**Kick-off: under-ride lifting robot, 1,500 kg**

We need a low autonomous mobile robot that drives under a pallet on its stand, lifts it, carries it away and turns it. We will sell it to integrators who build automated warehouses and assembly lines. They run it on other people's sites, often without our help. A robot that dies under a stand must therefore come out without power. Batteries and main fuses must also be reachable without removing the load platform.

**Load**
- 1,500 kg on pallets of 1,200 × 1,000 mm, lying crosswise on their stands.
- The load's centre is up to 850 mm above the floor and within 50 mm of the middle.

**Stands**
- 950 mm clear between the legs, with the pallet's underside 310 mm above the floor.
- The pallet must come at least 25 mm off the stand, within 6 s.
- The robot may be 1,300 mm long, over everything.

**Motion**
- At least 1.4 m/s empty and 0.7 m/s loaded.
- Clear of the stand, it turns the load a quarter turn within 4 s while its wheels stand still, any number of times in either direction.
- It stops within 15 mm of its mark.

**Duty**
- Six hours between charges from a 48 V system, moving two thirds of the time, half of that loaded.

**Floor**
- Indoor concrete with dust.
- Fully loaded, it must start against a 4 mm joint and roll over an 8 mm sill at creep speed.

**Mass**
- Under 350 kg, so that site lifting gear can handle it.

**Standard**
- ISO 3691-4 for driverless trucks.

**Volume and cost**
- 200 a year. This is a middle-priced product: cost matters, but not ahead of uptime.

**Our shop**
- We are a sheet-metal, welding and machining firm. There is no money for large press or casting tools.
- Our large rolled and welded sheets stray by about 1 mm, and fitters must not have to file them.

---

**1. What the stand and the load impose**

The payload weighs 14.7 kN. With a robot of 260 kg, the floor carries 1,760 × 9.81 = 17.3 kN. The pallet starts 310 above the floor, so I set the platform at 280 lowered and give it a 60 mm stroke. It meets the pallet after 30 and lifts it 30.

The height is spent from the top down: deck 24, slewing ring 44, lift plate 24. That leaves 188 mm for lift, drives and frame. The choices of lift and drives follow from this stack.

**2. Keeping the driven wheels pressed down**

Two driven wheels steer by their speed difference, and four casters carry the rest.
- *All six wheels fixed to the frame:* a joint under the casters lifts the driven wheels.
- *Driven wheels on springs:* springs set for the 7.8 kN wanted loaded would lift the empty robot, which weighs only 2.6 kN.
- *Chosen:* each driven wheel shares a rocker with a caster, and the other two casters share a beam. The frame then rests on three pivots, and wheel pressure grows with the load.

The rocker pivots lie 160 behind the axle, and the beam 408 ahead of it.
- The beam carries 17.3 × 160/568 = 4.9 kN.
- Each rocker pivot carries 6.2 kN. Its caster is 270 further back, so the wheel takes 6.2 × 270/430 = 3.9 kN. Both wheels carry about 45 % of the weight.

Rockers and beam swing ±3°, until steel toes land flat on their pads. A 10 mm step under one end of a rocker needs only 1.3°. Arms and beam are 19 mm S355 plate, with a 25 mm ground pin in dry bushes. The beam's casters meet a sill first, so they are 125 mm wheels rated 900 kg. The rockers' are 100 mm, rated 500 kg.

**3. Thrust at the wheels**

Each 180 mm wheel has a 1 kW servo and an 18:1 right-angle reducer, so the motor lies lengthwise beside the frame.
- Torque: 3.2 × 18 × 0.92 = 53 N m. Both wheels give 1.18 kN rated and 3.5 kN peak.
- Starting at 0.5 m/s² takes 880 N, plus about 350 N of rolling resistance at 2 %. That is just above rated, for a second or two.
- Speed: 3,000/18 rpm on a 180 mm wheel is 1.57 m/s.
- A 4 mm joint under the beam casters needs 0.38 of their load. With the load 50 forward they carry 6.2 kN, so 2.3 kN plus rolling.

**4. Raising 1,500 kg from a flat start**

- *Scissor:* folded this low, its arms lie at about 10° and need 15.5/tan 10° = 88 kN of push.
- *One central screw:* it takes the place of the code cameras and must resist every off-centre load alone.
- *Chosen:* four Tr30 × 6 screws at the corners, tied by one 176-tooth ring gear so that they cannot get out of step.

With the deck and lift plate, the lift raises about 15.5 kN. The drive gives 3.2 × 12 × 0.92 × 40/24 × 0.95 × 2π/0.006 × 0.38 = 22.3 kN rated, at 15 mm/s. At 38 % efficiency the screws hold the load by themselves. With the load 50 off centre, a screw carries about 5 kN of its 20 kN rating.

Two 30 mm posts take side loads, so the nuts don't. In a 1 m/s² stop each post sees 0.8 kN, 108 above its column at full height: 86 N m, or 33 MPa. Steel stops at these posts lie 1 mm beyond each end of the stroke and meet the drive's peak of 67 kN.

**5. Turning the load, not the robot**

A sealed slewing ring with outer teeth carries the deck. Nothing electric turns with it, so it needs no slip ring and turns endlessly. A pallet load has an inertia of 1,500 × (1.2² + 1.0²)/12 = 305 kg m². The 400 W drive gives 330 N m, which reaches 45°/s in 0.7 s.

The deck is 6061 plate. In steel, 24 mm thick, it would weigh 0.71 m² × 0.024 × 7,850 = 134 kg. In aluminium it is 46 kg before the 14 mm pockets beneath.

**6. A welded frame with machined seats**

An 8 mm base plate with upright webs is cheap at 200 a year, but welding moves it. The screws, ring gear and posts need true centres. Their seats are therefore faced 1.6 deep and bored in one set-up after welding. The reducers' and casters' seats are cut from each pivot's bore for the same reason.

**7. Covers that forgive 1 mm**

The upper covers lie inside the walls with a 1.5 mm gap. Their M4 screws pass 6.5 mm holes, and the walls' M5 foot screws pass 9 mm holes under wide washers. Nothing needs filing.

**8. Energy, cables and eyes**

- Two 51.2 V, 20 Ah packs hold 2.05 kWh, or 341 W over six hours. Rolling loaded takes about 280 W at the wheels, for a third of the time.
- Five cables go to the lift in a loop between two clamps. Rocker cables arch free from plug to plug.
- A safety scanner and depth camera look ahead. A small scanner covers the socket end. Code cameras look down and up for the final position.

**9. Getting a dead robot out**

Two hand drives in the right wall take a 5 mm hex key. One releases the lift's brake; the other turns its motor, 60/6 × 40/24 × 12 = 200 turns for the full stroke. Ports in the sides reach the travel brakes' releases, and four tapped blocks take eye bolts for towing.

The batteries come out only with the deck turned a quarter, and with both packs dead nothing electric lifts the turn motor's brake. So it has a hand release too. With the deck down, a 5 mm hex key 400 long, which comes with the robot, reaches it through a 14 mm port in the left wall. The release stays open, and the empty deck is pushed round by hand.

**Making**
- Walls, covers, trays, guards: laser-cut, bent or rolled DC01 sheet.
- Frame, arms, beam: cut S355 plate and sawn bar, welded, then machined.
- Lift plate and deck: plasma-cut aluminium, milled or routed on both sides.
- Housings, columns, sleeves, pillars: turned. Gears: hobbed.
- Charging funnel: nylon powder. Corner lenses: moulded, in one small tool. Large press or casting tools: none needed, as the cast-iron wheel hubs can be turned from bar.
- Bought: gearmotors, casters, lead screws, bearings, slewing ring, batteries, electrics.

**Assembly**
1. Weld, machine and coat the frame.
2. Build the rockers and beam, and lower them onto their pads.
3. Fit the posts, ring gear, screw stations, gear cover and lift motor.
4. Lower the lift plate onto loose nuts and sleeves. Tighten the close-fitting sleeve first.
5. Fit the slewing ring, guard and upper camera.
6. Fit electrics and batteries.
7. Fit the walls, which hold the main breaker and the stop buttons, and test every motor. Fit ledges and panel cover, then the deck. Slide the top cover in under the deck and add the side covers.

For service, the side and top covers come off with the deck in place. With the deck turned a quarter, the outer battery lifts out and the inner one follows.

**Check against the brief**
- Payload: lift force met, 22.3 against 15.5 kN; the welded frame is to be load-tested.
- Width: met, 858 over the bumpers between legs 950 apart. Length, at most 1,300: met, 1,146 over stop button and key, or about 1,206 once the socket end has grown for a safety scanner.
- Height and lifting time: met, 280 lowered under a pallet at 310, and 4 s of the allowed 6 for the stroke. Lift off the stand: 30 before tyres, frame and deck sag under the load; whether 25 remains is to be tested.
- Speed: met, 1.57 m/s empty against 1.4; 0.8 m/s loaded against 0.7, set by the safety controller. Both hold toward the panel end only.
- Quarter turn: met by calculation, about 2.7 s of 4; endless.
- Stopping within 15 mm: to be tested.
- Six hours: not shown. Rolling averages about 120 W at the wheels, and electronics and drivers take about 120 W by their ratings. Motor losses, brakes, starts and lifts must be added; then to be tested on the stated duty.
- 4 mm joint: thrust met by calculation, about 2.5 of 3.5 kN. The driven wheels then carry (17.3 − 6.2) × 270/430 = 7.0 kN, less 2.5 × 95/430 = 0.6 kN that their thrust shifts to the rockers' casters, so they need a friction of at least 0.39; their grip on dusty concrete is to be tested. 8 mm sill: not shown. With the load 50 forward, the beam casters need 0.56 × 6.2 = 3.5 kN, or 3.7 with rolling: more than the peak thrust, and a friction of 0.6. Only momentum could then carry the robot over. That must be worked out for creep speed, then tested; if it falls short, the beam needs larger casters.
- Dust: the rolling bearings of lift and deck are sealed; how it wears the open lift screws, dry bushes and casters and soils the floor camera is to be tested.
- Mass: 260 kg is the design figure. Adding up the parts gives an estimated 293 kg. Both are under 350; to be weighed.
- Recovery without power: provided for, but hands must reach in from the stand's sides; to be tested.
- Service access: met for the main breaker, in the side wall. Until the deck is turned, it covers part of one fuse block, 27 mm above it; reaching those fuses is to be tested. The batteries, with each pack's own fuse inside, come out only once the deck is turned a quarter. With both packs dead, a key releases its brake from the side. If the turn motor then drags with 5 % of its rated torque, and the gears driven backwards pass on 70 %, the deck resists with 0.064 × 50 × 144/21 / 0.7 = 31 N m. That is a push of about 60 N at its end, besides the slewing ring's own drag; the push is to be tested.
- ISO 3691-4: missed until a safety scanner watches the socket end; the rest is to be tested. Cost: not costed; parts and hours at 200 a year must be priced before release.

**Weak spots I accept, except the first**
- The small scanner is no safety device. Toward the socket end the robot only creeps, at 0.3 m/s, in marked zones. Someone who steps in behind it can still be hit or pinned, so no robot may be sold until a safety scanner stands there. One like the front's is 100 deep and needs about 30 more for plug and cable, but battery and wall leave 74, so this end must grow by about 60. How its walls, bumper, covers, base plate and cables follow has still to be worked out. The model doesn't yet show this: it has the small scanner and the shorter socket end.
- With the load 850 high and 50 toward the socket end, the frame would start to nod at 9.81 × 110/755 = 1.4 m/s², leaving out its own weight, which helps. Peak torque could give 2.0, so the drivers must limit starts to 0.5 and stops to 1.0.
- The inner battery comes out only after the outer one.

design.py (build123d, millimetres) builds the pieces and their assembly, and ends with product, the parts list, where each made piece names the folder of its shop programs. Its other words: bodies: what moves as one, the first standing still; joins: how the copies of a body hold; joints: a tree, each at 0 in the pose drawn; stops: copies that meet at the end of a range; couples: gears, screws, belts and cables; rolls: how it runs on the floor; cables: drawn only; order: each copy with the way it comes from, and how far; show: about six seconds of the product at work; along: threaded on before the wire is fixed; carries: the load of its use; yearly: how many are made in a year; spec: the ratings, loads, sizes and flows of such a product; drives: what moves each axis; tools: tool points with their payload. Part 1 of 5:

FILE: design.py
"""Under-ride lifting robot for 1,500 kg: two driven wheels on rockers, a four-screw lift and a turning deck.
x runs across, y from the socket end (-y) to the panel end (+y), z up from the floor under the deck's centre."""
import math
from collections import namedtuple

from build123d import *


# Stock thicknesses
COVER, WALL, HOOD_T, SHEET, PLATE, MID_PLATE, THICK, SLAB = 1.52, 1.9, 2.66, 3.04, 6.35, 7.94, 12.7, 19.05
BEND_R = {COVER: 1.6, WALL: 2, HOOD_T: 2.7, SHEET: 3.2}  # inside radius on the brake
CLEAR = {3: 3.4, 4: 4.5, 5: 5.5, 6: 6.6, 8: 9, 10: 11, 12: 13.5}  # clearance holes
PITCH = {3: 0.5, 4: 0.7, 5: 0.8, 6: 1, 8: 1.25, 10: 1.5, 12: 1.75}
CAP_HEAD = {3: (5.5, 2.5), 4: (7, 3), 5: (8.5, 4), 6: (10, 5), 8: (13, 6), 10: (16, 8), 12: (18, 10)}  # ISO 4762: head, key
BUTTON_HEAD = {3: (5.7, 1.65, 2), 4: (7.6, 2.2, 2.5), 5: (9.5, 2.75, 3), 8: (14, 4.4, 5)}  # ISO 7380: head, height, key
SUNK_KEY = {6: 4, 8: 5, 12: 8}  # ISO 10642
CLINCH_HOLE, CLINCH_BODY = {3: 4.2, 4: 5.4, 6: 8.75}, {3: (6.3, 1.5), 4: (7.9, 2), 6: (11, 4)}  # self-clinching nuts
SUNK = 2.24  # a countersunk head's diameter, in thread diameters
HEAD_FLANGE, SCREW_WASHER = (9.4, 0.8), (15, 1.2)  # an M4 button head's flange, ISO 7380-2; an M5 screw's captive washer, ISO 7093
DOWEL, DOWEL_PLAY, SLOT_PLAY, SLOT_TRAVEL = 8, 0.03, 0.05, 2  # of two dowels, one enters a reamed hole and the other a slot that points to that hole

# Shell
BODY_W, BODY_L, BODY_R = 820, 1084, 85
SIDE_X, END_Y = BODY_W / 2, BODY_L / 2
SKIRT_Z, LEDGE_Z, TOP_Z = 35, 183, 240
SHOULDER_Y, STEP_Y, FACET = -492, 165, 36  # the raised part of the shell
SEAM = 0.3  # gap between neighbouring sheets
EDGE_BREAK = 0.3  # on the cut edges of walls, ledges, covers, lift guard and base plate
SHELL_GAP, FLOAT_HOLE = 1.5, {4: 6.5, 5: 9}  # the rolled and welded walls stray by 1: the gap round the covers, and the holes that let their screws follow
INNER_X, INNER_Y = SIDE_X - WALL, END_Y - WALL
LEDGE_LAP = 8  # how far the ledge reaches in under the top cover's flanges
OPENING = (230, 255, 135, 307)  # the lift's opening: half width, where its corners begin and end, half length
END_SCREWS_X, LUG_REACH = (75, 308), 9  # cover screws along the ends, and how far they stand inside the wall
TOP_SCREWS_Y, PANEL_SCREW_Y = (-438, 0), 243
LUG_W, LUG_LEG, FOOT_LEG, FOOT_REACH, FOOT_SIDE_Y = 20, 20, 38, 28, 112
FEET_X = {-1: (75, 225), 1: END_SCREWS_X}  # foot lugs along each end, clear of the casters' wells
SIDE_COVER_L, SIDE_COVER_Z, SIDE_COVER_IN = 320, (62, 248), 30  # the covers over the drive wheels
SIDE_SCREWS, HATCH = (140, (80, 215)), (115, 70, 200)  # the wheels' hatch: half length, sill, head
SMALL_HOOD, LARGE_HOOD, LARGE_HOOD_Z, LARGE_HOOD_BACK, HOOD_LIP = 96, 164, 235, 424, 12
HOOD_SCREWS = ((-56, 410), (56, 410))
SMALL_NOTCH, SMALL_GAP, ARCH_Z = (50, 163), 73, 206  # the small scanner's notch in the wall (width, sill), its gap in the covers
OPTICS_PASS = (50, 233)  # behind the hood the arch rises, so that the top cover draws off over the scanner: width, top
LARGE_NOTCH, LARGE_GAP = (107, 146), 136
BUMPER_Z, BUMPER_H, BUMPER_OUT, RAIL = 47.5, 21, 19, (5, 13)
BUMPER_SCREWS, BUMPER_LEAD = (200, (60, 380)), 250  # along the end, along the sides
LENS_Z, LENS_H, LENS_T, LENS_TAIL, LAMP_SLOT = 71.5, 26, 3.6, 9, 11

# Deck
DECK_Z, DECK_T, DECK_D, DECK_W, DECK_R, DECK_EDGE = 280, 24, 1026, 776, 40, 2
DECK_UNDER = DECK_Z - DECK_T
DECK_BREAK = 0.5  # on the deck's other edges
DECK_PCD, DECK_SINK, PIN_SINK, DECK_SINK_DEEP, DECK_DOWEL = 400, 22, 28, 15, 12
RECESS, RECESS_Y, RECESS_R = (100, 58, 10), -442, 3.5  # corner radius
RING_OD, RING_ID, RING_T, RING_Z, RING_PCD = 214, 120, 3, 275, 196
RING_SEAT, DECK_BORE = 216, 182
POCKET_DEEP, POCKET_FROM, POCKET_RIM, POCKET_R, RIB_W, RIB_ANGLES = 14, 250, 24, 16, 36, (0, 40, 74)

# Fittings in the end walls (x, z)
SOCKET_STOP, PANEL_STOP, KEY_AT, PENDANT_AT = (-268, 149), (208, 149), (208, 93), (263, 117)
BUTTONS_AT = [(x, z) for z in (139.5, 91.5) for x in (150, 116)]
STOP_HOLE, BUTTON_HOLE, PENDANT_HOLE, PENDANT_PITCH = 22.3, 19.2, 20.5, 34
DISPLAY_AT, DISPLAY, DISPLAY_CUT, DISPLAY_DEEP, DISPLAY_SCREWS = (-168, 123.5), (130, 97), (119, 86), 30, 60
WINDOW_Z, WINDOW, DEPTH_Z = 97, (96, 47), 91
FUNNEL_Z, FUNNEL_CUT, FUNNEL, THROAT, FUNNEL_DEEP, FUNNEL_LONG = 103.5, (101, 52), (96, 48), (48, 24), 25, 38
FUNNEL_SCREWS, CONTACT_PITCH, CONTACT_SCREWS = (40, 62), 21, 64
SMALL_SCANNER_Z, LARGE_SCANNER_Z = 165, 150
POLE_POCKET, PILOT_D, PILOT_PITCH, SOCKET_GROOVE = (13, 19), 2, 8, (2, 12)  # in the charging socket's face

# Fittings in the side walls (y, z)
BREAKER_AT, BREAKER, BREAKER_SCREWS = (-340, 210), (52, 32, 28), 66
INLET_AT, INLET_D, INLET_SCREWS = (-268, 210), 26, 40
HAND_DRIVES_AT, HAND_DRIVE_HOLE, HAND_DRIVE_L = ((175, 169), (210, 169)), 12.3, 24  # on the right: one turns the lift's motor, the other its brake's release
ANTENNA_AT, ANTENNA_HOLE = (-360, 200), 12.5  # on the left, beside the controller: clear of deck and load, and inside the bumper's outline
RELEASE_PORT = 10  # on both sides: a hex key goes through it to the travel brake's release
TURN_PORT_AT, TURN_PORT = (281, 157.5), 14  # on the left: with the deck down, a long hex key goes in aslant, between the cables, to the turn brake's release
TOW_Y, TOW_Z, TOW_PORT, TOW_BLOCK = {-1: -290, 1: 300}, 82, 32, (SLAB, 38.1, 67)  # on both sides: M12 eye bolts go into welded blocks, to tow, jack or hoist the robot

# Chassis
BASE_UNDER, BASE, BASE_R, FACING = 25, (BODY_W, 1066), BODY_R, 1.6
BASE_Z = BASE_UNDER + MID_PLATE
DATUM_Z, FACING_RIM, FACE_MILL = BASE_Z - FACING, 2, 50  # the lift stands on seats that are faced and bored in one set-up after welding
REDUCER_BAY, WHEEL_BAY, BAY_R, BAY_MOUTH_R = 68, 93, 15, 3  # half lengths, and the inner and outer corners' radii; a wheel drops out through its bay
WEB_X, WEB_Y, WEB_BACK, WEB_Z, WEB_HIGH_Z, WEB_STEP = 232, 310, -490, 125, 170, -125  # outer faces and tops of the frame
RIB_Y, RIB_H = 140, 38.1
WEB_ARCH, WEB_WINDOW, WEB_WINDOW_AT = (70, 110), (50, 70), (-350, 105)  # a caster swivels through the arch: width, top
PAD_W, PAD_T, PAD_CHANNEL, SEAT_PLAY, PAD_WINDOW = 133.35, 15.875, 2, 0.2, (88, 96)  # the taps run out into a window of the base plate
ARM_PAD, BEAM_PAD = (84, 136), (98, 150)  # from the web to the pivot, and length
CHANNEL_END, CHANNEL_R = 58, 10  # toward the web the channel ends so far from the arm's middle
TROUGH, TROUGH_Z, TROUGH_LEG, TIE_PITCH = (530, 38, 18), 134, 23, 70  # length, width, height; it carries the cables across the panel end, over the casters
DUCT, DUCT_AT, DUCT_SCREWS = (50, 140, 60), (377, 202), 100

# Running gear
WHEEL_D, WHEEL_W, WHEEL_IN, HUB_D, HUB_WEB, HUB_RIM = 180, 60, 332, 156, 14, 8
AXLE_Z, WHEEL_PCD, WHEEL_SPIGOT = WHEEL_D / 2, 63, 40
ARM_X, PIVOT_Y, PIVOT_Z, BEAM_Y, SWING = WEB_X + ARM_PAD[0], -160, 95, WEB_Y + BEAM_PAD[0], 3
PIN_D, PIN_L, BUSH = 25, 100, (28, 21.5, 35, 1.5)  # bush: outside, length, flange, wall
BOSS_D, BOSS_L, BOSS_HOLE = 43.9, 40, 44  # welded through each arm and the beam
CLIP_GROOVE, CLIP_T, CLIP_BACK, CLIP_LUG, CLIP_GAP, CLIP_PLAY = (23.9, 1.3), 1.2, 3, (4, 4.4), 4.2, 0.5  # circlip DIN 471 for 25 shafts
SEAT_T, SEAT_W, SEAT_FOOT, SEAT_FOOT_H, SEAT_SCREWS = 24, 48, 96, 18, 76
SEAT_Z = BASE_Z + PAD_T - PAD_CHANNEL
SEAT_IN = BOSS_L / 2 + BUSH[3] + 0.1  # from the arm's middle to a seat's face
GROOVE_AT = SEAT_IN + SEAT_T + CLIP_PLAY
TOE_REACH, TOE_L, TOE_RELIEF = 65, 15, 6  # toes land flat on the pad at the ends of the swing
Caster = namedtuple("Caster", "high d wide trail top holes screw race fork well")
ARM_CASTER = Caster(high=128, d=100, wide=46, trail=30, top=(100, 80), holes=(80, 60), screw=8, race=70, fork=5, well=174)
BEAM_CASTER = Caster(high=150, d=125, wide=66, trail=25, top=(110, 90), holes=(90, 70), screw=10, race=88, fork=6, well=188)  # these meet a sill first
CASTER_Y, BEAM_CASTER_X, CASTER_TOP_T, CASTER_RIM = -430, 185, 8, 4
FACED, BEAM_FACED, BEAM_NECK, BEAM_TIP = 10.5, 16, (55, 40), 125  # the plates as faced after welding; where a beam plate's neck begins, and its width
BOX, BOX_DEEP, BOX_FLANGE, BOX_OFFSET, BOX_SCREWS = (104, 100), 88, 6, 14, ((-30, 30), (-36, -74))  # travel reducer
BOX_X, BOX_TOP = WHEEL_IN - BOX_FLANGE, AXLE_Z + BOX[1] / 2
BOX_DOWELS, BOX_DOWEL_DEEP = [(x, sum(BOX_SCREWS[1]) / 2) for x in (-36, 36)], 12
ARM_TOP, GUARD_SCREWS = 200, 50

# Gearmotors
BIG_MOTOR, SMALL_MOTOR = (80, 105, 38, 27), (60, 80, 36, 24)  # flange; lengths of stator, brake and encoder
DRUM_D, DRUM_DEEP, DRUM_PCD, DRUM_PILOT, SHAFT_D, SHAFT_COLLAR = 84, 80, 68, 50, 25, 32  # lift and turn reducers
BOX_NECK, DRUM_NECK = 105, 78  # from the output's axis to the motor's flange
TRAVEL_RATIO, LIFT_RATIO, TURN_RATIO = 18, 12, 50
LIFT_HEADING, TURN_HEADING = 60, 240
RELEASE_CAM, SHAFT_TAIL = (10, 6, 5), (8, 20, 10)  # a brake's hand release: diameter, height, key; the lift motor's second shaft end, its gland's diameter and height

# Lift
STROKE, OVERRUN, SCREW_D, LEAD, JOURNAL, SCREW_TOP = 60, 1, 30, 6, 25, 250  # the hard stops lie OVERRUN beyond the stroke
LIFT_MODULE, RING_TEETH, SCREW_TEETH, LIFT_TEETH, BACKLASH = 2.5, 176, 40, 24, 0.15
STATION_R, STATION_ANGLE = LIFT_MODULE * (RING_TEETH + SCREW_TEETH) / 2, 52
LIFT_PINION_Y = -LIFT_MODULE * (RING_TEETH + LIFT_TEETH) / 2
GEAR_Z, GEAR_FACE, GEAR_HUB, PINION_Z, LIFT_FACE = 74, 20, 24, 73, 22
TAPER, TAPER_GAP, HOUSING_TOP = (47, 15, 11.5), 3, 72  # bearing 32005: outside, width, cup width
SEAL_T, LOCK_NUT, SPIGOT_PLAY = 0.3, (40, 10.5), 0.04
HOUSING_D, HOUSING_FLANGE, HOUSING_FLANGE_T, HOUSING_PCD, HOUSING_SPIGOT, SPIGOT_L = 62, 88, 10, 75, 54, 6
RING_BEARING = (150, 176, 13)
PEDESTAL_D, PEDESTAL_BORE, PEDESTAL_SPIGOT, PEDESTAL_PCD = 158, 92, 100, 134
RING_HUB, RING_RIM, SPOKE_W, KEEPER_PCD, KEEPER = 212, 408, 22, 190, (6.4, 18, 1.6)
PILLAR_D, PILLAR_PLAY, PILLAR_X, PILLAR_THREAD, PILLAR_SUNK, MOTOR_PLATE_Z = 28, 0.08, 54, 24, 2.5, 96  # each end of a pillar stands in a bored seat
POST_D, POST_AT, POST_SUNK, POST_THREAD = 30, (103, 260), 50, 28
COLUMN_D, COLUMN_FLANGE, COLUMN_FLANGE_T, COLUMN_PCD, COLUMN_SPIGOT, COLUMN_FLOOR = 42, 68, 10, 56, 36, 20
GUIDE_BUSH = (34, 20)  # wrapped bush, ISO 3547: outside, length
SLEEVE_D, SLEEVE_BELOW, SLEEVE_FLANGE, SLEEVE_FLANGE_T, SLEEVE_PCD, SLEEVE_SUNK = 44, 64, 70, 15, 58, 3
STOP_WASHER, STOP_ROOM, STOP_BELOW = (40, 9), 43, 6  # the washer lands on the sleeve's floor, STOP_BELOW under the lift plate
WASHER_D, WASHER_T, END_THREAD = 35, 5, 19
KEY, SHORT_KEY, LONG_KEY, KEY_SUNK, HUB_KEYWAY = (8, 7), 20, 25, 4, 15.8  # DIN 6885 for 25 shafts; the hub's keyway from the axis
LIFT_Z, LIFT_T, LIFT_GAP, LIFT_BORE, LIFT_EDGE = 188, 24, 7, 250, 0.8
LIFT_TOP = LIFT_Z + LIFT_T
NUT_D, NUT_FLANGE, NUT_FLANGE_T, NUT_PCD, NUT_BELOW = 44, 76, 12, 60, 42
NUT_FLOAT = 1  # each nut, and the second guide sleeve, finds its place before it is tightened
GREASE_WAY, GEAR_NIPPLE_AT, GEAR_GREASE_AT = 3, (-208, 172), (-190, 113)  # the gears' grease comes out over the ring gear's teeth
APRON_DROP, APRON_SCREWS = 10, (40, 100)  # under the lift plate's edge; screws along the ends and the sides
LIMIT_X, FLAG_Y, FLAG_Z, FLAG_SCREWS, SENSE_GAP = -70, 290, (82, 102), ((-103, 273), (-85, 273)), 2
LIMIT_Z, LIMIT_SET = (FLAG_Z[0], FLAG_Z[1] + STROKE), 3  # the flag's edges meet the switches at the stroke's ends; each is set up or down in a slot
DOWN_SWITCH_AT = (-38, FLAG_Z[0] + 6)  # the flag covers this safety switch only while the deck is down
FLAG_X = (FLAG_SCREWS[0][0] - 9, DOWN_SWITCH_AT[0] + 12)
GEAR_COVER, GEAR_COVER_LIP, SPACER_H, SPACER_PITCH = (444, 602), 12, 65, (424, 210)
TRIM, LONG_TRIM = (1.5, 10), 380  # edge trim: wall and depth, length

# Turntable
TURN_MODULE, SLEW_TEETH, TURN_TEETH, SLEW_FACE, TURN_FACE = 3, 144, 21, 25, 30
TURN_PINION_Y, TURN_PINION_Z = TURN_MODULE * (SLEW_TEETH + TURN_TEETH) / 2, 214
FENCE, FENCE_Y, FENCE_SCREWS = (84, 41), (217.5, 290), ((-54, 256), (54, 256))  # the pinion's guard: width and height, its ends
RING_GUARD_R, RING_LUG_ANGLES = 222.5, (36, 144, 216, 324)
SLEW_BORE, SLEW_RACE, SLEW_OD, SLEW_PCD, SLEW_STEP = 304, 368, 422, 332, 6
SLEW_DOWEL_L, SLEW_DOWEL_IN, SLEW_SLOT_DEEP = 24, 14, 11
RACE_PORT_ANGLE, RACE_NIPPLE_AT, LINE_HOLE = 60, (-GEAR_NIPPLE_AT[0], GEAR_NIPPLE_AT[1]), 6  # a line under the lift plate takes grease to the race
ZERO_R, ZERO_ANGLE = 138, 252
CAMERA, CAMERA_SCREWS, CAMERA_LENS = (48, 44), 36, 28
UPPER_TRAY_SCREWS, GYRO_Y, GYRO_Z = 272, 69, 250

# Electrics
BATTERY, BATTERY_Y, BATTERY_SCREWS = (380, 72, 158), (-432, -356), (400, 40)  # two packs; the outer one stands clear of the deck turned a quarter
TRAY_Y, TRAY_W, TRAY_Z, TRAY_SCREWS, TRAY_SCREW_Z = (-482, -130), 152, 175, (-140, 0, 140), 157
TRAY_MID, TRAY_BRIDGE, KEY_HOLE = sum(TRAY_Y) / 2, (70, 130), (15, 24)  # the bridge carries cables over the reducer: its width and its end; the reducer's screws come out through it
DRIVER, DRIVER_X, DRIVER_Y = (58, 120, 36), (312, 374), 400
CONTROLLER, CONTROLLER_AT, SAFETY, SAFETY_AT = (84, 120, 44), (-305, -392), (84, 56, 44), (-305, -276)
CONTACTOR, CONTACTORS_AT, RELAY, RELAY_AT = (52, 52, 34), ((272, -330), (280, -232)), (32, 36, 24), (342, -300)
BLOCK, BLOCKS_AT, CONVERTER, CONVERTER_AT = (64, 56, 34), ((272, -440), (348, -440)), (56, 100, 30), (350, -196)  # the fused blocks stand in the corner that the deck leaves free
CHOPPER, CHOPPER_AT = (50, 90, 40), (150, -502)
EAR, STUD_PITCH = 6, 30  # a unit's screws stand EAR beyond its ends
BOARD, BOARD_AT, BOARD_HOLES, STANDOFF = (100, 90, 1.6), (-290, -180), (92, 82), 8
BOARD_PLUGS = {"lamp 1": (-15, -35), "lamp 2": (-30, -35), "speaker": (0, -35), "coil": (15, -35), "supply": (30, -35), "bus": (-40, 0),
               "lamp 3": (-15, 35), "lamp 4": (-30, 35), "button 2": (0, 35), "button 3": (15, 35), "pilot": (30, 35)}
CLAMP, CLAMP_SCREWS, CLAMP_PITCH, CLAMP_AT = (70, 14, 12), 60, 10, (-115, -105)  # one under the lift plate, one on the gear cover below it
COAX, SENSOR, DATA, MEDIUM, HEAVY, MOTOR = 3, 4.5, 6, 7.5, 9, 10.5  # cable diameters
CRANK_SHAFT, SHAFT_BEND, RELEASE_SHAFT, CAM_BEND = 8, 70, 6, 40  # the hand drives' flexible shafts: each one's casing and the radius of its bends
SMALL_STAND_Y, SMALL_STAND_FEET, SMALL_LUGS = -502, 96, (64, -516)
LARGE_STAND, LARGE_STAND_Y, LARGE_STAND_FEET, LARGE_LUGS, TONGUE_Y = 144, (444, 496), 176, (116, (454, 486)), 513
SPEAKER_AT, SPEAKER_PITCH = (-160, -500), 42


def polar(radius, angle):
    return radius * math.cos(math.radians(angle)), radius * math.sin(math.radians(angle))


def circle_of(diameter, count, start=0.0, about=(0, 0)):
    """Evenly spaced points on a pitch circle."""
    return [(about[0] + x, about[1] + y) for x, y in (polar(diameter / 2, start + 360 * k / count) for k in range(count))]


def corners_of(along_x, along_y, about=(0, 0)):
    return [(about[0] + i * along_x / 2, about[1] + j * along_y / 2) for j in (-1, 1) for i in (-1, 1)]


def ears_of(size, about=(0, 0)):
    return [(about[0], about[1] + s * (size[1] / 2 + EAR)) for s in SIDES]


def mirrored(points):
    """An outline from its right half."""
    return [*points, *((-p[0], *p[1:]) for p in reversed(points))]


SIDES = (1, -1)
STATION_ANGLES = (STATION_ANGLE, 180 - STATION_ANGLE, 180 + STATION_ANGLE, -STATION_ANGLE)
STATIONS = [polar(STATION_R, a) for a in STATION_ANGLES]
POSTS = [(s * POST_AT[0], s * POST_AT[1]) for s in SIDES]
PILLARS = [(s * PILLAR_X, LIFT_PINION_Y) for s in SIDES]
CASTERS = [*((s * ARM_X, CASTER_Y) for s in SIDES), *((s * BEAM_CASTER_X, BEAM_Y) for s in SIDES)]
CASTER_KINDS = 2 * [ARM_CASTER] + 2 * [BEAM_CASTER]
TOW_BLOCKS = [(s * (INNER_X - 3 - TOW_BLOCK[0] / 2), y) for y in TOW_Y.values() for s in SIDES]
BATTERY_FIXINGS = [p for y in BATTERY_Y for p in corners_of(*BATTERY_SCREWS, (0, y))]
DUCTS = [(s * DUCT_AT[0], DUCT_AT[1]) for s in SIDES]
DRIVERS = [(s * x, DRIVER_Y) for s in SIDES for x in DRIVER_X]
END_X = [s * x for x in END_SCREWS_X for s in SIDES]
FEET = {end: [*((s * x, end * (INNER_Y - FOOT_REACH)) for x in FEET_X[end] for s in SIDES), *((s * (INNER_X - FOOT_REACH), end * FOOT_SIDE_Y) for s in SIDES)] for end in SIDES}
LEDGE_SCREWS = [(x, LUG_REACH - INNER_Y) for x in END_X]
TOP_SCREWS = [(s * (INNER_X - LUG_REACH), y) for y in TOP_SCREWS_Y for s in SIDES]
PANEL_SCREWS = [*((x, INNER_Y - LUG_REACH) for x in END_X), *((s * (INNER_X - LUG_REACH), PANEL_SCREW_Y) for s in SIDES)]
DECK_SCREWS, DECK_PINS = circle_of(DECK_PCD, 12, 15), circle_of(DECK_PCD, 4)
SLEW_SCREWS, SLEW_DOWELS = circle_of(SLEW_PCD, 12, 15), circle_of(SLEW_PCD, 2)
STATION_SCREWS = [p for at in STATIONS for p in circle_of(HOUSING_PCD, 4, 45, at)]
NUT_SCREWS = [p for at in STATIONS for p in circle_of(NUT_PCD, 4, 0, at)]
COLUMN_SCREWS = [p for at in POSTS for p in circle_of(COLUMN_PCD, 6, 0, at)]
GUIDE_SCREWS = [circle_of(SLEEVE_PCD, 6, 0, at) for at in POSTS]
NUT_TURNS = (0, 270, 180, 90)  # each nut's grease way lies toward the nearest side
NUT_NIPPLES = [circle_of(NUT_PCD, 1, turn - 45, at)[0] for at, turn in zip(STATIONS, NUT_TURNS)]
RING_LUGS = [polar(RING_GUARD_R + COVER + FOOT_REACH, a) for a in RING_LUG_ANGLES]
LIFT_MOTOR_SCREWS = circle_of(DRUM_PCD, 4, LIFT_HEADING + 45, (0, LIFT_PINION_Y))
TURN_MOTOR_SCREWS = circle_of(DRUM_PCD, 4, TURN_HEADING + 45, (0, TURN_PINION_Y))
STAND_SCREWS = [*((s * SMALL_STAND_FEET / 2, SMALL_STAND_Y - 17) for s in SIDES), *corners_of(LARGE_STAND_FEET, 30, (0, sum(LARGE_STAND_Y) / 2))]
SCANNER_SCREWS = [*((s * SMALL_LUGS[0] / 2, SMALL_LUGS[1], SMALL_SCANNER_Z) for s in SIDES), *((s * LARGE_LUGS[0] / 2, y, LARGE_SCANNER_Z) for s in SIDES for y in LARGE_LUGS[1])]
DRIVER_SCREWS = [p for at in DRIVERS for p in ears_of(DRIVER, at)]
DUCT_FIXINGS, CHOPPER_SCREWS = [p for at in DUCTS for p in circle_of(DUCT_SCREWS, 2, 90, at)], circle_of(CHOPPER[1] + 2 * EAR, 2, 0, CHOPPER_AT)
POWER_SCREWS = [*(p for at in BLOCKS_AT for p in ears_of(BLOCK, at)), *(p for at in CONTACTORS_AT for p in ears_of(CONTACTOR, at)), *ears_of(RELAY, RELAY_AT), *ears_of(CONVERTER, CONVERTER_AT)]
CONTROL_SCREWS = [*ears_of(CONTROLLER, CONTROLLER_AT), *ears_of(SAFETY, SAFETY_AT)]
CLAMP_FIXINGS = circle_of(CLAMP_SCREWS, 2, 0, CLAMP_AT)
KEEPERS, SPACERS = circle_of(KEEPER_PCD, 3), corners_of(*SPACER_PITCH)
ZERO_AT = polar(ZERO_R, ZERO_ANGLE)
RELEASE_AT = (BOX_NECK + BIG_MOTOR[1] + BIG_MOTOR[2] / 2, AXLE_Z + BOX_OFFSET)
UP, DOWN = (Align.CENTER, Align.CENTER, Align.MIN), (Align.CENTER, Align.CENTER, Align.MAX)


def outline(points, radius=0.0):
    """A sketch through corner points (x, y) or (x, y, radius)."""
    with BuildSketch() as sketch:
        with BuildLine():
            Polyline([p[:2] for p in points], close=True)
        make_face()
        for p in points:
            if r := p[2] if len(p) > 2 else radius:
                fillet(sketch.vertices().sort_by_distance((*p[:2], 0))[0], r)
    face = sketch.face()
    return face if face.normal_at().Z > 0 else -face


def folded(path, thickness, radius=None):
    """The section of a bent sheet: one face runs along the path, and the metal lies to its right."""
    radius = radius or BEND_R[thickness]
    points = [Vector(p) for p in path]
    ways = [(b - a).normalized() for a, b in zip(points, points[1:])]
    face, back = [], []
    for p, before, after in zip(points, [ways[0], *ways], [*ways, ways[-1]]):
        turn = before.cross(after).Z
        q = p + (before + after).cross(Vector(0, 0, 1)) * (thickness / (1 + before.dot(after)))
        near, far = (0, 0) if abs(turn) < 1e-9 else (radius, radius + thickness) if turn > 0 else (radius + thickness, radius)
        face.append((p.X, p.Y, near))
        back.append((q.X, q.Y, far))
    return outline(face + back[::-1])


def turned(points):
    """The half section (radius, z) of a round piece, ready to revolve about z."""
    return Plane.XZ * outline(points)


def blind(d, deep):
    """A blind tapped hole below z = 0: the thread, then the tap drill and its point."""
    core, drilled = (d - PITCH[d]) / 2, deep + 3 * PITCH[d]
    with BuildPart() as hole:
        revolve(turned([(0, 0), (d / 2, 0), (d / 2, -deep), (core, -deep), (core, -drilled), (0, -drilled - 0.6 * core)]), Axis.Z)
    return hole.part


def dowel_slot(d, at, heading=0):
    """It holds a dowel sideways, and is free along its heading."""
    with BuildSketch() as slot:
        with Locations(at):
            SlotCenterToCenter(SLOT_TRAVEL, d + SLOT_PLAY, heading)
    return slot.face()


def toothed(module, teeth):
    """A spur gear's outline, 20 degrees pressure angle, with a tooth on +x."""
    pitch = module * teeth / 2
    base, root, tip = pitch * math.cos(math.radians(20)), pitch - 1.25 * module, pitch + module

    def involute(r):
        return math.tan(math.acos(base / r)) - math.acos(base / r)

    def half(r):
        return math.degrees((math.pi * module / 2 - BACKLASH) / (2 * pitch) + involute(pitch) - involute(max(r, base)))

    start, step, edges = max(root, base), 360 / teeth, []
    for k in range(teeth):
        rise, fall = ([polar(r, k * step + s * half(r)) for r in (root, start, (start + tip) / 2, tip)] for s in (-1, 1))
        for flank in (rise, fall):
            edges += [Edge.make_three_point_arc(*flank[1:]), *([Edge.make_line(*flank[:2])] if start > root else [])]
        edges += [Edge.make_three_point_arc(rise[3], polar(tip, k * step), fall[3]), Edge.make_three_point_arc(fall[0], polar(root, (k + 0.5) * step), polar(root, (k + 1) * step - half(root)))]
    face = Face(Wire(edges))
    return face if face.normal_at().Z > 0 else -face


def flange(a, b, drop, thickness):
    """A flange bent down from a sheet's top edge a to b; the sheet lies to the left of a to b."""
    a, b = Vector(a), Vector(b)
    way = (b - a).normalized()
    plane = Plane(a, x_dir=way.cross(Vector(0, 0, 1)), z_dir=-way)
    with BuildPart() as part:
        extrude(plane * folded([(-4 * thickness, 0), (0, 0), (0, -drop)], thickness), (b - a).length, dir=way)
    return part.part


def deburred(sheet, thickness):
    """The sheet with its cut edges broken on both faces; the holes of screws and clinch nuts stay square."""
    with BuildPart() as part:
        add(sheet)
        broad = part.faces().filter_by(lambda f: 2 * f.area > thickness * sum(e.length for e in f.edges()))
        rims = [e for f in broad for e in f.edges()]
        chamfer([e for e in rims if rims.count(e) == 1 and not (e.is_closed and e.radius < 5)], EDGE_BREAK)
    return part.part


def end_wall(end):
    """The outer face of an end wall, seen from outside; x and z there are the robot's own, x turned round at the panel end."""
    return Plane((0, end * END_Y, 0), x_dir=(-end, 0, 0), z_dir=(0, end, 0))


def on_wall(end, *spots):
    return [end_wall(end).location * Pos(-end * x, z) for x, z in spots]


def bumper_screws(end):
    """Places on a wall's inner face, z pointing inward."""
    across, along = BUMPER_SCREWS
    return [*(Plane((s * across, end * INNER_Y, BUMPER_Z), x_dir=(1, 0, 0), z_dir=(0, -end, 0)).location for s in SIDES),
            *(Plane((s * INNER_X, end * y, BUMPER_Z), x_dir=(0, 1, 0), z_dir=(-s, 0, 0)).location for s in SIDES for y in along)]


def side_screws(*ends):
    """Places on the walls' outer faces, z pointing outward."""
    return [Plane((s * SIDE_X, end * SIDE_SCREWS[0], z), z_dir=(s, 0, 0)).location for s in SIDES for end in ends for z in SIDE_SCREWS[1]]


def on_right_wall(y, z):
    """A place on the right side's outer face, z pointing outward and x along the robot's y."""
    return Plane((SIDE_X, y, z), x_dir=(0, 1, 0), z_dir=(1, 0, 0)).location


def corner(sx, sy):
    """The centre of a corner's radius at the lamps' height, x pointing out through the corner."""
    return Pos(sx * (SIDE_X - BODY_R), sy * (END_Y - BODY_R), LENS_Z) * Rot(0, 0, math.degrees(math.atan2(sy, sx)))


# ---------------------------------------------------------------- shell

def wall_blank(end, raised_to):
    """One half of the wall round the robot, with the raised side out to raised_to, lamp slots and the bumper's holes."""
    path = [(-end * SIDE_X, end * SHELL_GAP), (-end * SIDE_X, end * END_Y), (end * SIDE_X, end * END_Y), (end * SIDE_X, end * SHELL_GAP)]
    with BuildPart() as wall:
        extrude(Pos(0, 0, SKIRT_Z) * folded(path, WALL, BODY_R - WALL), TOP_Z - SKIRT_Z)
        with Locations((0, raised_to + end * END_Y / 2, LEDGE_Z)):
            Box(BODY_W + 2, END_Y, TOP_Z, align=UP, mode=Mode.SUBTRACT)
        for side in SIDES:
            slot = Rot(0, 0, -42) * Plane.XZ.location * Pos(BODY_R, 0) * Face.make_rect(4 * WALL, LAMP_SLOT)
            revolve(corner(side, end) * slot, Axis(corner(side, end).position, (0, 0, 1)), 84, mode=Mode.SUBTRACT)
        with BuildSketch(*bumper_screws(end)):
            SlotCenterToCenter(2 * SHELL_GAP, CLEAR[4])
        extrude(amount=-WALL, mode=Mode.SUBTRACT)
        with Locations(on_wall(end, (end * BUMPER_LEAD, BUMPER_Z))):
            Cylinder(8 / 2 + SHELL_GAP, 4 * WALL, mode=Mode.SUBTRACT)
        with Locations(*side_screws(end)):
            Cylinder(CLINCH_HOLE[4] / 2, 4 * WALL, mode=Mode.SUBTRACT)
        with BuildSketch(Plane.YZ):
            with Locations((0, sum(HATCH[1:]) / 2)):
                RectangleRounded(2 * HATCH[0], HATCH[2] - HATCH[1], 10)
            with Locations((TOW_Y[end], TOW_Z)):
                Circle(TOW_PORT / 2)
        extrude(amount=BODY_W, both=True, mode=Mode.SUBTRACT)
    return wall.part


def socket_wall_sheet():
    with BuildPart() as wall:
        add(wall_blank(-1, BODY_R - END_Y + 2))
        with BuildSketch(end_wall(-1)):
            with Locations((0, LEDGE_Z)):
                Rectangle(SMALL_NOTCH[0], 2 * (LEDGE_Z - SMALL_NOTCH[1]))
            with Locations((0, FUNNEL_Z)):
                RectangleRounded(*FUNNEL_CUT, 1)
            with Locations(SOCKET_STOP):
                Circle(STOP_HOLE / 2)
        extrude(amount=-WALL, mode=Mode.SUBTRACT)
        with BuildSketch(Plane.YZ.offset(SIDE_X)):
            with Locations(BREAKER_AT):
                RectangleRounded(BREAKER[0] + 1, BREAKER[1] + 1, 1)
            with Locations(INLET_AT):
                Circle(INLET_D / 2 + 0.25)
            with Locations(*circle_of(BREAKER_SCREWS, 2, 0, BREAKER_AT), *circle_of(INLET_SCREWS, 2, 0, INLET_AT)):
                Circle(CLINCH_HOLE[4] / 2)
        extrude(amount=-WALL, mode=Mode.SUBTRACT)
        with Locations(ANTENNA_PLACE):
            Hole(ANTENNA_HOLE / 2, 2 * WALL)
    return wall.part


def make_socket_wall():
    return deburred(socket_wall_sheet(), WALL)


def panel_wall_sheet():
    with BuildPart() as wall:
        add(wall_blank(1, STEP_Y))
        with BuildSketch(Plane.XZ.offset(-END_Y)):
            with Locations((0, LEDGE_Z)):
                Rectangle(LARGE_NOTCH[0], 2 * (LEDGE_Z - LARGE_NOTCH[1]))
            with Locations((0, WINDOW_Z)):
                RectangleRounded(*WINDOW, 1)
            with Locations(DISPLAY_AT):
                RectangleRounded(*DISPLAY_CUT, 6)
            with Locations(PANEL_STOP, KEY_AT):
                Circle(STOP_HOLE / 2)
            with Locations(*BUTTONS_AT):
                Circle(BUTTON_HOLE / 2)
            with Locations(PENDANT_AT):
                Circle(PENDANT_HOLE / 2)
                with PolarLocations(PENDANT_PITCH / 2, 2, 90):
                    Circle(CLINCH_HOLE[3] / 2)
        extrude(amount=WALL, mode=Mode.SUBTRACT)
        with BuildSketch(Plane.YZ):
            with Locations(RELEASE_AT):
                Circle(RELEASE_PORT / 2)
        extrude(amount=BODY_W, both=True, mode=Mode.SUBTRACT)
        with Locations(*[on_right_wall(*p) for p in HAND_DRIVES_AT]):
            Hole(HAND_DRIVE_HOLE / 2, 2 * WALL)
        with Locations(along_x(-SIDE_X, *TURN_PORT_AT, -1)):
            Hole(TURN_PORT / 2, 2 * WALL)
    return wall.part


def make_panel_wall():
    return deburred(panel_wall_sheet(), WALL)


def make_cover_lug():
    """Welded inside a wall."""
    with BuildPart() as lug:
        extrude(Plane.XZ * folded([(LUG_REACH - LUG_LEG, 0), (LUG_REACH, 0), (LUG_REACH, -LUG_LEG)], WALL), LUG_W / 2, both=True)
        Cylinder(CLINCH_HOLE[4] / 2, 3 * WALL, mode=Mode.SUBTRACT)
    return lug.part


def make_foot_lug():
    """Holds a wall or the ring guard down."""
    with BuildPart() as lug:
        extrude(Plane.XZ * folded([(FOOT_REACH, LUG_LEG + 4), (FOOT_REACH, 0), (FOOT_REACH - FOOT_LEG, 0)], WALL), LUG_W / 2, both=True)
        Cylinder(FLOAT_HOLE[5] / 2, 3 * WALL, mode=Mode.SUBTRACT)
    return lug.part


def ledge_sheet():
    x, y, r, back = INNER_X - SHELL_GAP, SHELL_GAP - INNER_Y, BODY_R - WALL - SHELL_GAP, SHOULDER_Y + LEDGE_LAP
    tip, knee = y + r + 2, x - FACET - LEDGE_LAP / 2
    with BuildPart() as ledge:
        with BuildSketch(Plane.XY.offset(LEDGE_Z)):
            add(outline([(SMALL_GAP / 2, y), (x, y, r), (x, tip), (knee + tip - back, tip), (knee, back, 3), (SMALL_GAP / 2, back)]))
            with Locations(*[p for p in LEDGE_SCREWS if p[0] > 0]):
                Circle(FLOAT_HOLE[4] / 2, mode=Mode.SUBTRACT)
        extrude(amount=-COVER)
    return ledge.part


def make_ledge():
    return deburred(ledge_sheet(), COVER)


def top_cover_sheet():
    """Open toward the panel end, where it lies on the lift guard: it draws off toward the socket end under the lowered deck."""
    x, drop, back = INNER_X - SHELL_GAP, TOP_Z - LEDGE_Z, 4 * COVER  # back: from a flange's outside to the end of the flat
    half_w, bevel_from, bevel_to, half_l = OPENING
    slant = back * math.tan(math.radians(22.5))
    with BuildPart() as cover:
        with BuildSketch(Plane.XY.offset(TOP_Z)):
            add(outline(mirrored([(x - FACET - slant, SHOULDER_Y + back), (x - back / math.sqrt(2), SHOULDER_Y + FACET + back / math.sqrt(2)), (x, SHOULDER_Y + FACET + back * math.sqrt(2)), (x, STEP_Y)])))
            add(outline(mirrored([(bevel_to, -half_l), (half_w, -bevel_from), (half_w, half_l)]), 8), mode=Mode.SUBTRACT)
            with Locations(*TOP_SCREWS):
                Circle(FLOAT_HOLE[4] / 2, mode=Mode.SUBTRACT)
        extrude(amount=-COVER)
        gap = slant + SEAM  # the flanges stop short of each other's bends
        add(flange((FACET - x + gap, SHOULDER_Y, TOP_Z), (x - FACET - gap, SHOULDER_Y, TOP_Z), drop, COVER))
        for side in SIDES:
            facet = [(side * (x - FACET + gap / math.sqrt(2)), SHOULDER_Y + gap / math.sqrt(2), TOP_Z), (side * x, SHOULDER_Y + FACET, TOP_Z)]
            add(flange(*facet[::side], drop, COVER))
            for way in (polar(1, 90 + 90 * side), polar(1, 90 - 45 * side)):  # below the bends, wings close the corner
                knee, along = Vector(side * (x - FACET), SHOULDER_Y), Vector(way)
                inward = Vector(0, 0, 1).cross(along) * math.copysign(COVER, along.X)
                near, far = knee + along * (COVER / 2), knee + along * (2 * gap)
                extrude(Pos(0, 0, LEDGE_Z) * outline([(p.X, p.Y) for p in (near, far, far + inward, near + inward)]), drop - COVER - BEND_R[COVER] - 1, dir=(0, 0, 1))
        with BuildSketch(Plane.XZ.offset(-SHOULDER_Y)):
            with Locations((0, LEDGE_Z)):
                RectangleRounded(SMALL_GAP, 2 * (ARCH_Z - LEDGE_Z), 15)
                RectangleRounded(OPTICS_PASS[0], 2 * (OPTICS_PASS[1] - LEDGE_Z), 3)
        extrude(amount=-COVER, mode=Mode.SUBTRACT)
    return cover.part


def make_top_cover():
    return deburred(top_cover_sheet(), COVER)


def panel_cover_sheet():
    x, y, r = INNER_X - SHELL_GAP, INNER_Y - SHELL_GAP, BODY_R - WALL - SHELL_GAP
    half_w, bevel_from, bevel_to, half_l = OPENING
    with BuildPart() as cover:
        with BuildSketch(Plane.XY.offset(LEDGE_Z)):
            add(outline([(x, STEP_Y - 6), (x, y, r), (-x, y, r), (-x, STEP_Y - 6)]))
            add(outline(mirrored([(half_w, 0), (half_w, bevel_from), (bevel_to, half_l)]), 8), mode=Mode.SUBTRACT)
            with Locations((0, END_Y)):
                RectangleRounded(LARGE_GAP, 2 * (END_Y - LARGE_HOOD_BACK - 8), 8, mode=Mode.SUBTRACT)
            with Locations(*PANEL_SCREWS):
                Circle(FLOAT_HOLE[4] / 2, mode=Mode.SUBTRACT)
            with Locations(*HOOD_SCREWS):
                Circle(CLINCH_HOLE[4] / 2, mode=Mode.SUBTRACT)
        extrude(amount=-COVER)
    return cover.part


def make_panel_cover():
    return deburred(panel_cover_sheet(), COVER)


def side_cover_sheet():
    """Closes the hatch of the right wheel and hooks over the top cover."""
    low, high = SIDE_COVER_Z
    with BuildPart() as cover:
        extrude(Plane.XZ * folded([(SIDE_X - SIDE_COVER_IN, TOP_Z), (SIDE_X - SIDE_COVER_IN, high), (SIDE_X + COVER, high), (SIDE_X + COVER, low)], COVER), SIDE_COVER_L / 2, both=True)
        with Locations(*side_screws(*SIDES)[:4]):
            Cylinder(FLOAT_HOLE[4] / 2, 4 * COVER, mode=Mode.SUBTRACT)
        with Locations((INNER_X - LUG_REACH, 0, high)):
            Cylinder(9 / 2, 4 * COVER, mode=Mode.SUBTRACT)  # reaches the top cover's middle screw
    return cover.part


def make_side_cover():
    return deburred(side_cover_sheet(), COVER)


def lift_guard_sheet():
    """Stands on the panel cover round the lift's opening."""
    half_w, bevel_from, bevel_to, half_l = OPENING
    with BuildPart() as guard:
        path = mirrored([(INNER_X - SHELL_GAP, STEP_Y - COVER), (half_w + 3, STEP_Y - COVER), (half_w + 3, bevel_from + 2), (bevel_to + 1, half_l + 3)])
        extrude(Pos(0, 0, LEDGE_Z) * folded(path, COVER), TOP_Z - COVER - LEDGE_Z)
    return guard.part


def make_lift_guard():
    return deburred(lift_guard_sheet(), COVER)


def hood(width, path, thickness=COVER):
    """A hood bent along the path (y, z), which ends at its lip."""
    with BuildPart() as part:
        extrude(Plane.YZ * folded(path, thickness), width / 2, both=True)
        fillet(part.edges().filter_by(Axis.Y).filter_by(lambda e: abs(e.center().Z - path[-1][1]) < 0.1 and abs(e.center().Y - path[-1][0]) < thickness), 3)
    return part.part


def make_small_hood():
    """Built pointing to +y; its back edge, on y = 0, is butt-welded to the top cover's bend."""
    reach = END_Y + SHOULDER_Y
    return hood(SMALL_HOOD, [(0, TOP_Z), (reach, TOP_Z), (reach, TOP_Z - HOOD_LIP)], HOOD_T)


def make_large_hood():
    """Screwed on last: two of the panel cover's screws lie under it."""
    foot = LEDGE_Z + COVER
    with BuildPart() as part:
        add(hood(LARGE_HOOD, [(LARGE_HOOD_BACK - 24, foot), (LARGE_HOOD_BACK, foot), (LARGE_HOOD_BACK, LARGE_HOOD_Z), (END_Y, LARGE_HOOD_Z), (END_Y, LARGE_HOOD_Z - HOOD_LIP)]))
        with Locations(*[(x, y, foot) for x, y in HOOD_SCREWS]):
            Hole(CLEAR[4] / 2, 2 * COVER)
    return part.part


def make_corner_lens():
    """Wraps a corner, symmetric about x, with two light grooves inside a rim."""
    h, taper = LENS_H / 2, 0.2
    section = turned([(BODY_R, -h), (BODY_R + LENS_T, taper - h), (BODY_R + LENS_T, h - taper), (BODY_R, h)])
    grooves = [turned([(BODY_R + LENS_T - 1, z - 2.5), (BODY_R + LENS_T + 1, z - 4.5), (BODY_R + LENS_T + 1, z + 4.5), (BODY_R + LENS_T - 1, z + 2.5)]) for z in (-5.5, 5.5)]
    with BuildPart() as lens:
        for face, tail, mode in [(section, LENS_TAIL, Mode.ADD), *((g, LENS_TAIL - 4, Mode.SUBTRACT) for g in grooves)]:
            revolve(Rot(0, 0, -45) * face, Axis.Z, 90, mode=mode)
            for side in SIDES:
                extrude(Rot(0, 0, 45 * side) * face, tail, dir=polar(1, 135 * side), mode=mode)
    return lens.part


def make_corner_lamp():
    """LED strip in a curved channel, behind the wall's slot."""
    r = BODY_R - WALL
    with BuildPart() as lamp:
        revolve(Rot(0, 0, -44) * turned([(r, -10), (r, -5), (r - 2, -5), (r - 2, 5), (r, 5), (r, 10), (r - 5, 10), (r - 5, -10)]), Axis.Z, 88)
        with PolarLocations(r - 1.6, 9, -36, 81):
            Box(1.4, 5, 5)
        with Locations((r - 8, 0, 0)):
            Box(8, 10, 8)  # plug
    return lamp.part


def bumper_sweep(section):
    """A section (outward, up) swept round the panel half of the wall."""
    with BuildPart() as part:
        with BuildLine() as path:
            FilletPolyline((SIDE_X, SHELL_GAP), (SIDE_X, END_Y), (-SIDE_X, END_Y), (-SIDE_X, SHELL_GAP), radius=BODY_R)
        sweep(Plane.XZ.offset(-SHELL_GAP) * Pos(SIDE_X, 0) * section, path.wire())
    return part.part


def make_bumper():
    with BuildSketch() as section:
        add(outline([(0, -BUMPER_H / 2), (BUMPER_OUT, -BUMPER_H / 2, 8), (BUMPER_OUT, BUMPER_H / 2, 8), (0, BUMPER_H / 2)]))
        Rectangle(2 * RAIL[0], RAIL[1], mode=Mode.SUBTRACT)
        with Locations((BUMPER_OUT - 7, 0)):
            Circle(4.5, mode=Mode.SUBTRACT)  # switching chamber
    return bumper_sweep(section.face())


def make_bumper_rail():
    with BuildPart() as rail:
        add(bumper_sweep(outline([(0, -RAIL[1] / 2), (RAIL[0], -RAIL[1] / 2), (RAIL[0], RAIL[1] / 2), (0, RAIL[1] / 2)])))
        with Locations(*[Pos(0, 0, -BUMPER_Z) * place for place in bumper_screws(1)]):
            Cylinder(4 / 2, 4 * RAIL[0], mode=Mode.SUBTRACT)
        with Locations(on_wall(1, (BUMPER_LEAD, 0))):
            Cylinder(8 / 2, 12, align=DOWN)  # its plug reaches through the wall
    return rail.part


# ---------------------------------------------------------------- deck

def deck_outline(inset=0.0):
    with BuildSketch() as sketch:
        Circle(DECK_D / 2 - inset)
        Rectangle(DECK_W - 2 * inset, DECK_D + 2, mode=Mode.INTERSECT)
        fillet(sketch.vertices().filter_by(lambda v: abs(v.X) > DECK_W / 4), DECK_R - inset)
    return sketch.face()

def deck_pockets():
    """Pockets under the deck, between a boss for the slewing ring, a rim and ten ribs."""
    with BuildSketch() as fields:
        Circle(DECK_D / 2 - POCKET_RIM)
        Rectangle(DECK_W - 2 * POCKET_RIM, DECK_D, mode=Mode.INTERSECT)
        Circle(POCKET_FROM, mode=Mode.SUBTRACT)
        for angle in {s * a for a in RIB_ANGLES for s in SIDES}:
            Rectangle(2 * DECK_D, RIB_W, rotation=angle, mode=Mode.SUBTRACT)
    with BuildSketch() as pockets:
        add(fields.faces().filter_by(lambda f: f.center().Y > 0 or abs(f.center().X) > RECESS[0]))
        fillet(pockets.vertices(), POCKET_R)
    return pockets.sketch


def make_deck():
    with BuildPart() as deck:
        extrude(deck_outline(), DECK_T)
        chamfer(deck.edges().group_by(Axis.Z)[-1], DECK_EDGE)
        with Locations((0, 0, DECK_T)):
            CounterBoreHole(DECK_BORE / 2, RING_SEAT / 2, DECK_Z - RING_Z + RING_T)
            with Locations(*DECK_SCREWS):
                CounterBoreHole(CLEAR[12] / 2, DECK_SINK / 2, DECK_SINK_DEEP)
            with Locations(*DECK_PINS):  # two take dowels, two are tapped for screws that jack the deck off them
                CounterBoreHole(DECK_DOWEL / 2, PIN_SINK / 2, DECK_SINK_DEEP)
            with Locations(DECK_PINS[0]):
                Hole((DECK_DOWEL + DOWEL_PLAY) / 2)
        extrude(dowel_slot(DECK_DOWEL, DECK_PINS[2]), DECK_T, dir=(0, 0, 1), mode=Mode.SUBTRACT)
        with BuildSketch(Plane.XY.offset(DECK_T)):
            with Locations((0, RECESS_Y)):
                RectangleRounded(*RECESS[:2], RECESS_R)
        extrude(amount=-RECESS[2], mode=Mode.SUBTRACT)
        extrude(deck_pockets(), POCKET_DEEP, dir=(0, 0, 1), mode=Mode.SUBTRACT)
        under, top = (deck.faces().sort_by(Axis.Z)[k] for k in (0, -1))
        rims = [*top.inner_wires(), *under.wires().filter_by(lambda w: w.length > DECK_BORE)]  # the seats in the top; beneath, the outline, the bore and the pockets
        chamfer([e for rim in rims for e in rim.edges()], DECK_BREAK)
        with Locations(*[Pos(x, y, RING_Z - RING_T - DECK_UNDER) for x, y in circle_of(RING_PCD, 4)]):
            add(blind(3, 8), mode=Mode.SUBTRACT)
        with Locations(Pos(*ZERO_AT) * Rot(180, 0, 0)):
            add(blind(8, 14), mode=Mode.SUBTRACT)  # for the zero flag
    return deck.part


def make_centre_ring():
    with BuildPart() as ring:
        with BuildSketch():
            Circle(RING_OD / 2)
            Circle(RING_ID / 2, mode=Mode.SUBTRACT)
            with PolarLocations(RING_PCD / 2, 4):
                Circle(CLEAR[3] / 2, mode=Mode.SUBTRACT)
        extrude(amount=RING_T)
    return ring.part


# ---------------------------------------------------------------- chassis

BASE_TAPPED = {6: [*circle_of(PEDESTAL_PCD, 6), *COLUMN_SCREWS, *BATTERY_FIXINGS], 5: [*FEET[1], *FEET[-1], *STAND_SCREWS, *SPACERS],
               4: [*DRIVER_SCREWS, *DUCT_FIXINGS, *CHOPPER_SCREWS, *corners_of(SPEAKER_PITCH, SPEAKER_PITCH, SPEAKER_AT)]}
BASE_SUNK = {6: STATION_SCREWS, 8: PILLARS}
BASE_SEATS = [(PEDESTAL_D, PEDESTAL_SPIGOT, [(0, 0)]), (HOUSING_FLANGE, HOUSING_SPIGOT, STATIONS), (COLUMN_FLANGE, COLUMN_SPIGOT, POSTS)]  # flange, bore, places
SEAT_LINKS = list(zip(STATIONS[::2], POSTS))  # the face mill comes to a column's seat from the next screw's
DRAINS, DRAIN_D = corners_of(360, 160), 7  # they also take the screws that hold the chassis on the mill


def base_outline():
    """What the laser cuts, but for the lift's bores."""
    with BuildSketch() as sketch:
        RectangleRounded(*BASE, BASE_R)
        for spot, kind in zip(CASTERS, CASTER_KINDS):
            with Locations(spot):
                Circle(kind.well / 2, mode=Mode.SUBTRACT)
        for side in SIDES:  # bays for reducer and wheel
            half = [(WEB_X + 4, REDUCER_BAY, BAY_R), (WHEEL_IN - 2, REDUCER_BAY, 5), (WHEEL_IN - 2, WHEEL_BAY, 2), (SIDE_X + 10, WHEEL_BAY, 0)]
            add(outline([(side * x, y, r) for x, y, r in half] + [(side * x, -y, r) for x, y, r in half[::-1]]), mode=Mode.SUBTRACT)
        fillet(sketch.vertices().filter_by(lambda v: abs(v.X) > SIDE_X - 1 and abs(v.Y) < WHEEL_BAY + 1), BAY_MOUTH_R)
        with Locations(*[(s * ARM_X, PIVOT_Y) for s in SIDES], Pos(0, BEAM_Y) * Rot(0, 0, 90)):
            RectangleRounded(*PAD_WINDOW, 10, mode=Mode.SUBTRACT)
        with Locations(SPEAKER_AT, *circle_of(30, 6, 0, SPEAKER_AT)):
            Circle(3.5, mode=Mode.SUBTRACT)
        with Locations(*DRAINS):
            Circle(DRAIN_D / 2, mode=Mode.SUBTRACT)
    return sketch.face()


def make_base_plate():
    with BuildPart() as plate:
        extrude(base_outline(), MID_PLATE)
        chamfer(plate.edges().filter_by(Plane.XY), EDGE_BREAK)
        with BuildSketch(Plane.XY.offset(MID_PLATE)):
            for flange_d, _, spots in BASE_SEATS:
                with Locations(*spots):
                    Circle(flange_d / 2 + FACING_RIM)
            for station, post in SEAT_LINKS:
                SlotCenterPoint((Vector(station) + Vector(post)) / 2, post, FACE_MILL)
        extrude(amount=-FACING, mode=Mode.SUBTRACT)
        for d, spots in [*((bore, spots) for _, bore, spots in BASE_SEATS), *BASE_TAPPED.items()]:
            with Locations(*[Pos(*p) * Rot(180, 0, 0) for p in spots]):
                CounterSinkHole(d / 2, d / 2 + EDGE_BREAK, counter_sink_angle=90)
        with Locations(*[(x, y, MID_PLATE) for x, y in PILLARS]):
            Hole(PILLAR_D / 2, PILLAR_SUNK)
        for d, spots in BASE_SUNK.items():
            with Locations(*[Pos(*p) * Rot(180, 0, 0) for p in spots]):
                CounterSinkHole(CLEAR[d] / 2, SUNK * d / 2, counter_sink_angle=90)
    return plate.part


def make_side_web():
    """Drawn in the robot's y and z; its tall end carries a tray."""
    with BuildPart() as web:
        with BuildSketch():
            add(outline([(WEB_BACK, BASE_Z), (WEB_Y, BASE_Z), (WEB_Y, WEB_Z, 5), (WEB_STEP + 30, WEB_Z, 10), (WEB_STEP, WEB_HIGH_Z, 10), (WEB_BACK, WEB_HIGH_Z, 10)]))
            with Locations((CASTER_Y, 0)):
                RectangleRounded(WEB_ARCH[0], 2 * WEB_ARCH[1], 25, mode=Mode.SUBTRACT)
            with Locations(WEB_WINDOW_AT):
                RectangleRounded(*WEB_WINDOW, 20, mode=Mode.SUBTRACT)
            with Locations(*[(TRAY_MID + y, TRAY_SCREW_Z) for y in TRAY_SCREWS]):
                Circle(5 / 2, mode=Mode.SUBTRACT)
        extrude(amount=PLATE)
    return web.part


def cross_web(ear):
    """Drawn in the robot's x and z."""
    x, top = WEB_X - PLATE, LIMIT_Z[1] + 15
    with BuildPart() as web:
        with BuildSketch():
            add(outline([(-x, BASE_Z), (x, BASE_Z), (x, WEB_Z), *([(LIMIT_X + 16, WEB_Z, 6), (LIMIT_X + 16, top, 6), (LIMIT_X - 16, top, 6), (LIMIT_X - 16, WEB_Z, 6)] if ear else []), (-x, WEB_Z)]))
            if ear:
                with Locations(*[(LIMIT_X, z) for z in LIMIT_Z]):
                    SlotCenterToCenter(2 * LIMIT_SET, 12.4, 90, mode=Mode.SUBTRACT)  # for M12 limit switches
                with Locations(DOWN_SWITCH_AT):
                    Circle(12.4 / 2, mode=Mode.SUBTRACT)
        extrude(amount=PLATE)
    return web.part


def make_battery_web():
    return cross_web(False)


def make_switch_web():
    return cross_web(True)


def make_edge_trim(length):
    """Clips over a web's top edge, which is z = 0, where cables cross it."""
    wall, deep = TRIM
    with BuildPart() as trim:
        with BuildSketch(Plane.YZ):
            add(outline(mirrored([(PLATE / 2 + wall, -deep), (PLATE / 2 + wall, wall, 2)])))
            Rectangle(PLATE, 2 * deep, align=(Align.CENTER, Align.MAX), mode=Mode.SUBTRACT)
        extrude(amount=length / 2, both=True)
    return trim.part


def make_cross_rib():
    with BuildPart() as rib:
        Box(2 * (WEB_X - PLATE), SLAB, RIB_H)
    return rib.part


def make_spine():
    with BuildPart() as spine:
        Box(WEB_Y - PLATE - RIB_Y - SLAB / 2, SLAB, RIB_H)
    return spine.part


SEAT_HOLES = corners_of(2 * SEAT_IN + SEAT_T, SEAT_SCREWS)


def pad_channel(reach, length):
    """It runs out at the pad's free end."""
    half, free = (SEAT_FOOT + SEAT_PLAY) / 2, length - reach + 2 * CHANNEL_R
    return outline([(-CHANNEL_END, -half), (free, -half), (free, half), (-CHANNEL_END, half)], CHANNEL_R)


def pad(reach, length):
    """The pivot's axis runs along x over the origin. The channel, milled in the welded chassis, locates both seats, and the toes land beside it."""
    with BuildPart() as part:
        with Locations((length / 2 - reach, 0, 0)):
            Box(length, PAD_W, PAD_T, align=UP)
        extrude(Pos(0, 0, PAD_T) * pad_channel(reach, length), -PAD_CHANNEL, mode=Mode.SUBTRACT)
        with Locations(*SEAT_HOLES):
            Hole(10 / 2)
    return part.part


def make_pivot_pad():
    return pad(*ARM_PAD)


def make_beam_pad():
    return pad(*BEAM_PAD)


def make_tow_block():
    """Stands on the base plate behind a port in the side wall."""
    with BuildPart() as block:
        Box(*TOW_BLOCK, align=UP)
        with Locations(Pos(0, 0, TOW_Z - BASE_Z) * Rot(0, 90, 0)):
            Hole(12 / 2)
    return block.part


def make_cable_trough():
    """Welded along the switch web; cables come in over its bend, and their ties go through the slots."""
    length, width, high = TROUGH
    with BuildPart() as trough:
        extrude(Plane.YZ * folded([(WEB_Y, TROUGH_Z - TROUGH_LEG), (WEB_Y, TROUGH_Z), (WEB_Y + width, TROUGH_Z), (WEB_Y + width, TROUGH_Z + high)], WALL), length / 2, both=True)
        with BuildSketch(Plane.XY.offset(TROUGH_Z)):
            with Locations((0, WEB_Y + width / 2 + 1)):
                with GridLocations(TIE_PITCH, width / 2 - 2, 8, 2):
                    SlotOverall(8, 3)
        extrude(amount=-WALL, mode=Mode.SUBTRACT)
    return trough.part
